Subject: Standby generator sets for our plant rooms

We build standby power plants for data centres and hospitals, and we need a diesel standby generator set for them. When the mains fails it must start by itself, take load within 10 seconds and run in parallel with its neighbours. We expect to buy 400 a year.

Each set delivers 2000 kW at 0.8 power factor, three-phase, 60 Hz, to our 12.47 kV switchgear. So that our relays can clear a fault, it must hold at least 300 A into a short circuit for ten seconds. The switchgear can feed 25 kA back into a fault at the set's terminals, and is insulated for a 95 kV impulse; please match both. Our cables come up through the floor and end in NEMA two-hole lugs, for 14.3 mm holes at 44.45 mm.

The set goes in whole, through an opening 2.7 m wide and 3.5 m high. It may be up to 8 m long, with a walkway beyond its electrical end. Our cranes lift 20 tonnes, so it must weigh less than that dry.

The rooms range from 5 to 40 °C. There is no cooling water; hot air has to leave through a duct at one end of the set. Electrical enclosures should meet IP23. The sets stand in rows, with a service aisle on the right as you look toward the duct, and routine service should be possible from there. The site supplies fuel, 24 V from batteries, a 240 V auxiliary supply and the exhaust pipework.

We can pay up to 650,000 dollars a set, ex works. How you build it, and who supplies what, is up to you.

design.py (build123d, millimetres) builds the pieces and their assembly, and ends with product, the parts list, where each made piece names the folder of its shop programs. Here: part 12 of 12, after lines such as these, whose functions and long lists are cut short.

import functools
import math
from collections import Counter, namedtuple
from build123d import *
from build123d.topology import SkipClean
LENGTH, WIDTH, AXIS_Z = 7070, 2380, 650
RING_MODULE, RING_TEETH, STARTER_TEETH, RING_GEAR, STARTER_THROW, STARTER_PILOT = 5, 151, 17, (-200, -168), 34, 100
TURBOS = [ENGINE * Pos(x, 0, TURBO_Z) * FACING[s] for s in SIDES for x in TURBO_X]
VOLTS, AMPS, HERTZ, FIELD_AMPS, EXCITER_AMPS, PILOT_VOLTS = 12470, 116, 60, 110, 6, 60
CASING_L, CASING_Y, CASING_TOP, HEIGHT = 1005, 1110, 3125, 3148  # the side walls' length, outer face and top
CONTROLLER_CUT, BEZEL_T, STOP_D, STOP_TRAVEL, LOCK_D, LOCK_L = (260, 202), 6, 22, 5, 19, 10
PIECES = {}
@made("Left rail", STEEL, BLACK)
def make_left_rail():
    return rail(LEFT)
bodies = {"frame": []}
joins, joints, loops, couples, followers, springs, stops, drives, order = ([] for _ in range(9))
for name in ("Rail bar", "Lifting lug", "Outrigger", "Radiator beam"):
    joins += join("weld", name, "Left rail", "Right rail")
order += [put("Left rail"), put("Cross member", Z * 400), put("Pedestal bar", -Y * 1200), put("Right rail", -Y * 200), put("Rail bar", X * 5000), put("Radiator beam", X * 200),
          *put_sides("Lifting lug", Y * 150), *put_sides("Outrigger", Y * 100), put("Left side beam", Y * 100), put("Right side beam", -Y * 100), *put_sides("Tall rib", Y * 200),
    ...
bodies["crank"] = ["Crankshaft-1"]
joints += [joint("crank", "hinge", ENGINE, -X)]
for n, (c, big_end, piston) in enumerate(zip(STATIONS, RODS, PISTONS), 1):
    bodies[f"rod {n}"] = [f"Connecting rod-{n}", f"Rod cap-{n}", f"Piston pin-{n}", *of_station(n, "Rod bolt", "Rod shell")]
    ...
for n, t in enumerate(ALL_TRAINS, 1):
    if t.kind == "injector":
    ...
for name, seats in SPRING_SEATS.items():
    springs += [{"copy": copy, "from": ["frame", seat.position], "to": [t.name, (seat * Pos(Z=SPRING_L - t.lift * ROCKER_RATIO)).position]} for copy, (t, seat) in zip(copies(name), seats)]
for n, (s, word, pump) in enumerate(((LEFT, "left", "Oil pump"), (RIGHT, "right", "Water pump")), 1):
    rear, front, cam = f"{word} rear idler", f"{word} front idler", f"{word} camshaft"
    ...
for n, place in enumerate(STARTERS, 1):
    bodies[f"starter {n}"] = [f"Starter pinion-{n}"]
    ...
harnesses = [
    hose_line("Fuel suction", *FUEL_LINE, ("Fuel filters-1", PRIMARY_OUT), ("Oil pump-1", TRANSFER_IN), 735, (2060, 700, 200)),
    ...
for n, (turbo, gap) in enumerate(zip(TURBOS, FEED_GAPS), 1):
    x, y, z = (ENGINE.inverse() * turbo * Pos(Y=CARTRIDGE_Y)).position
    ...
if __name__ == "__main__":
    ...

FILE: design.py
    product = {
        "name": "Diesel standby generator set, 2000 kW, 12.47 kV",
        "yearly": 400,
        "pieces": PIECES,
        "bodies": bodies,
        "joins": joins,
        "joints": joints,
        "loops": loops,
        "couples": couples,
        "followers": followers,
        "springs": springs,
        "stops": stops,
        "drives": drives,
        "harnesses": harnesses,
        "order": order,
        "show": [{"move": {"lock": 90}, "seconds": 0.3}, {"move": {"door": 110}, "seconds": 1}, {"move": {"door": 0}, "seconds": 0.8}, {"move": {"lock": 0}, "seconds": 0.3},
                 {"move": {"starter 1": STARTER_THROW, "starter 2": STARTER_THROW}, "seconds": 0.3}, {"move": {"starter 1": 0, "starter 2": 0}, "seconds": 0.3},
                 {"move": {"crank": 720, **{f"turbo {n + 1}": 1440 for n in range(len(TURBOS))}}, "seconds": 4, "steady": True},
                 {"move": {"stop button": STOP_TRAVEL}, "seconds": 0.2}, {"move": {"stop button": 0}, "seconds": 0.2}],
        "spec": {
            "size": [LENGTH, WIDTH, HEIGHT],
            "grams": 17_000_000,  # dry, without oil and coolant
            "volts": VOLTS, "amps": AMPS, "hz": HERTZ, "ka": 25, "bil_kv": 95, "watts": 2_000_000, "watts_lost": 85_000, "cooling": "IC01", "ip": "IP23",
            "loads": [{"joint": "crank", "newton_metres": 11_620}, {"in": "Header tank-1", "bar": 0.5}],
            "mates": [["Busbar-1", "NEMA pad 2"], ["Control door-1", "22 mm hole"], ["Stop button-1", "22 mm device"], ["DIN rail-1", "DIN rail"], ["Control breaker-1", "DIN foot"],
                      ["Flywheel housing-1", "SAE housing 00"], ["Adaptor-1", "SAE adaptor 00"], ["Flywheel-1", "SAE flywheel 21"]],
        },
    }
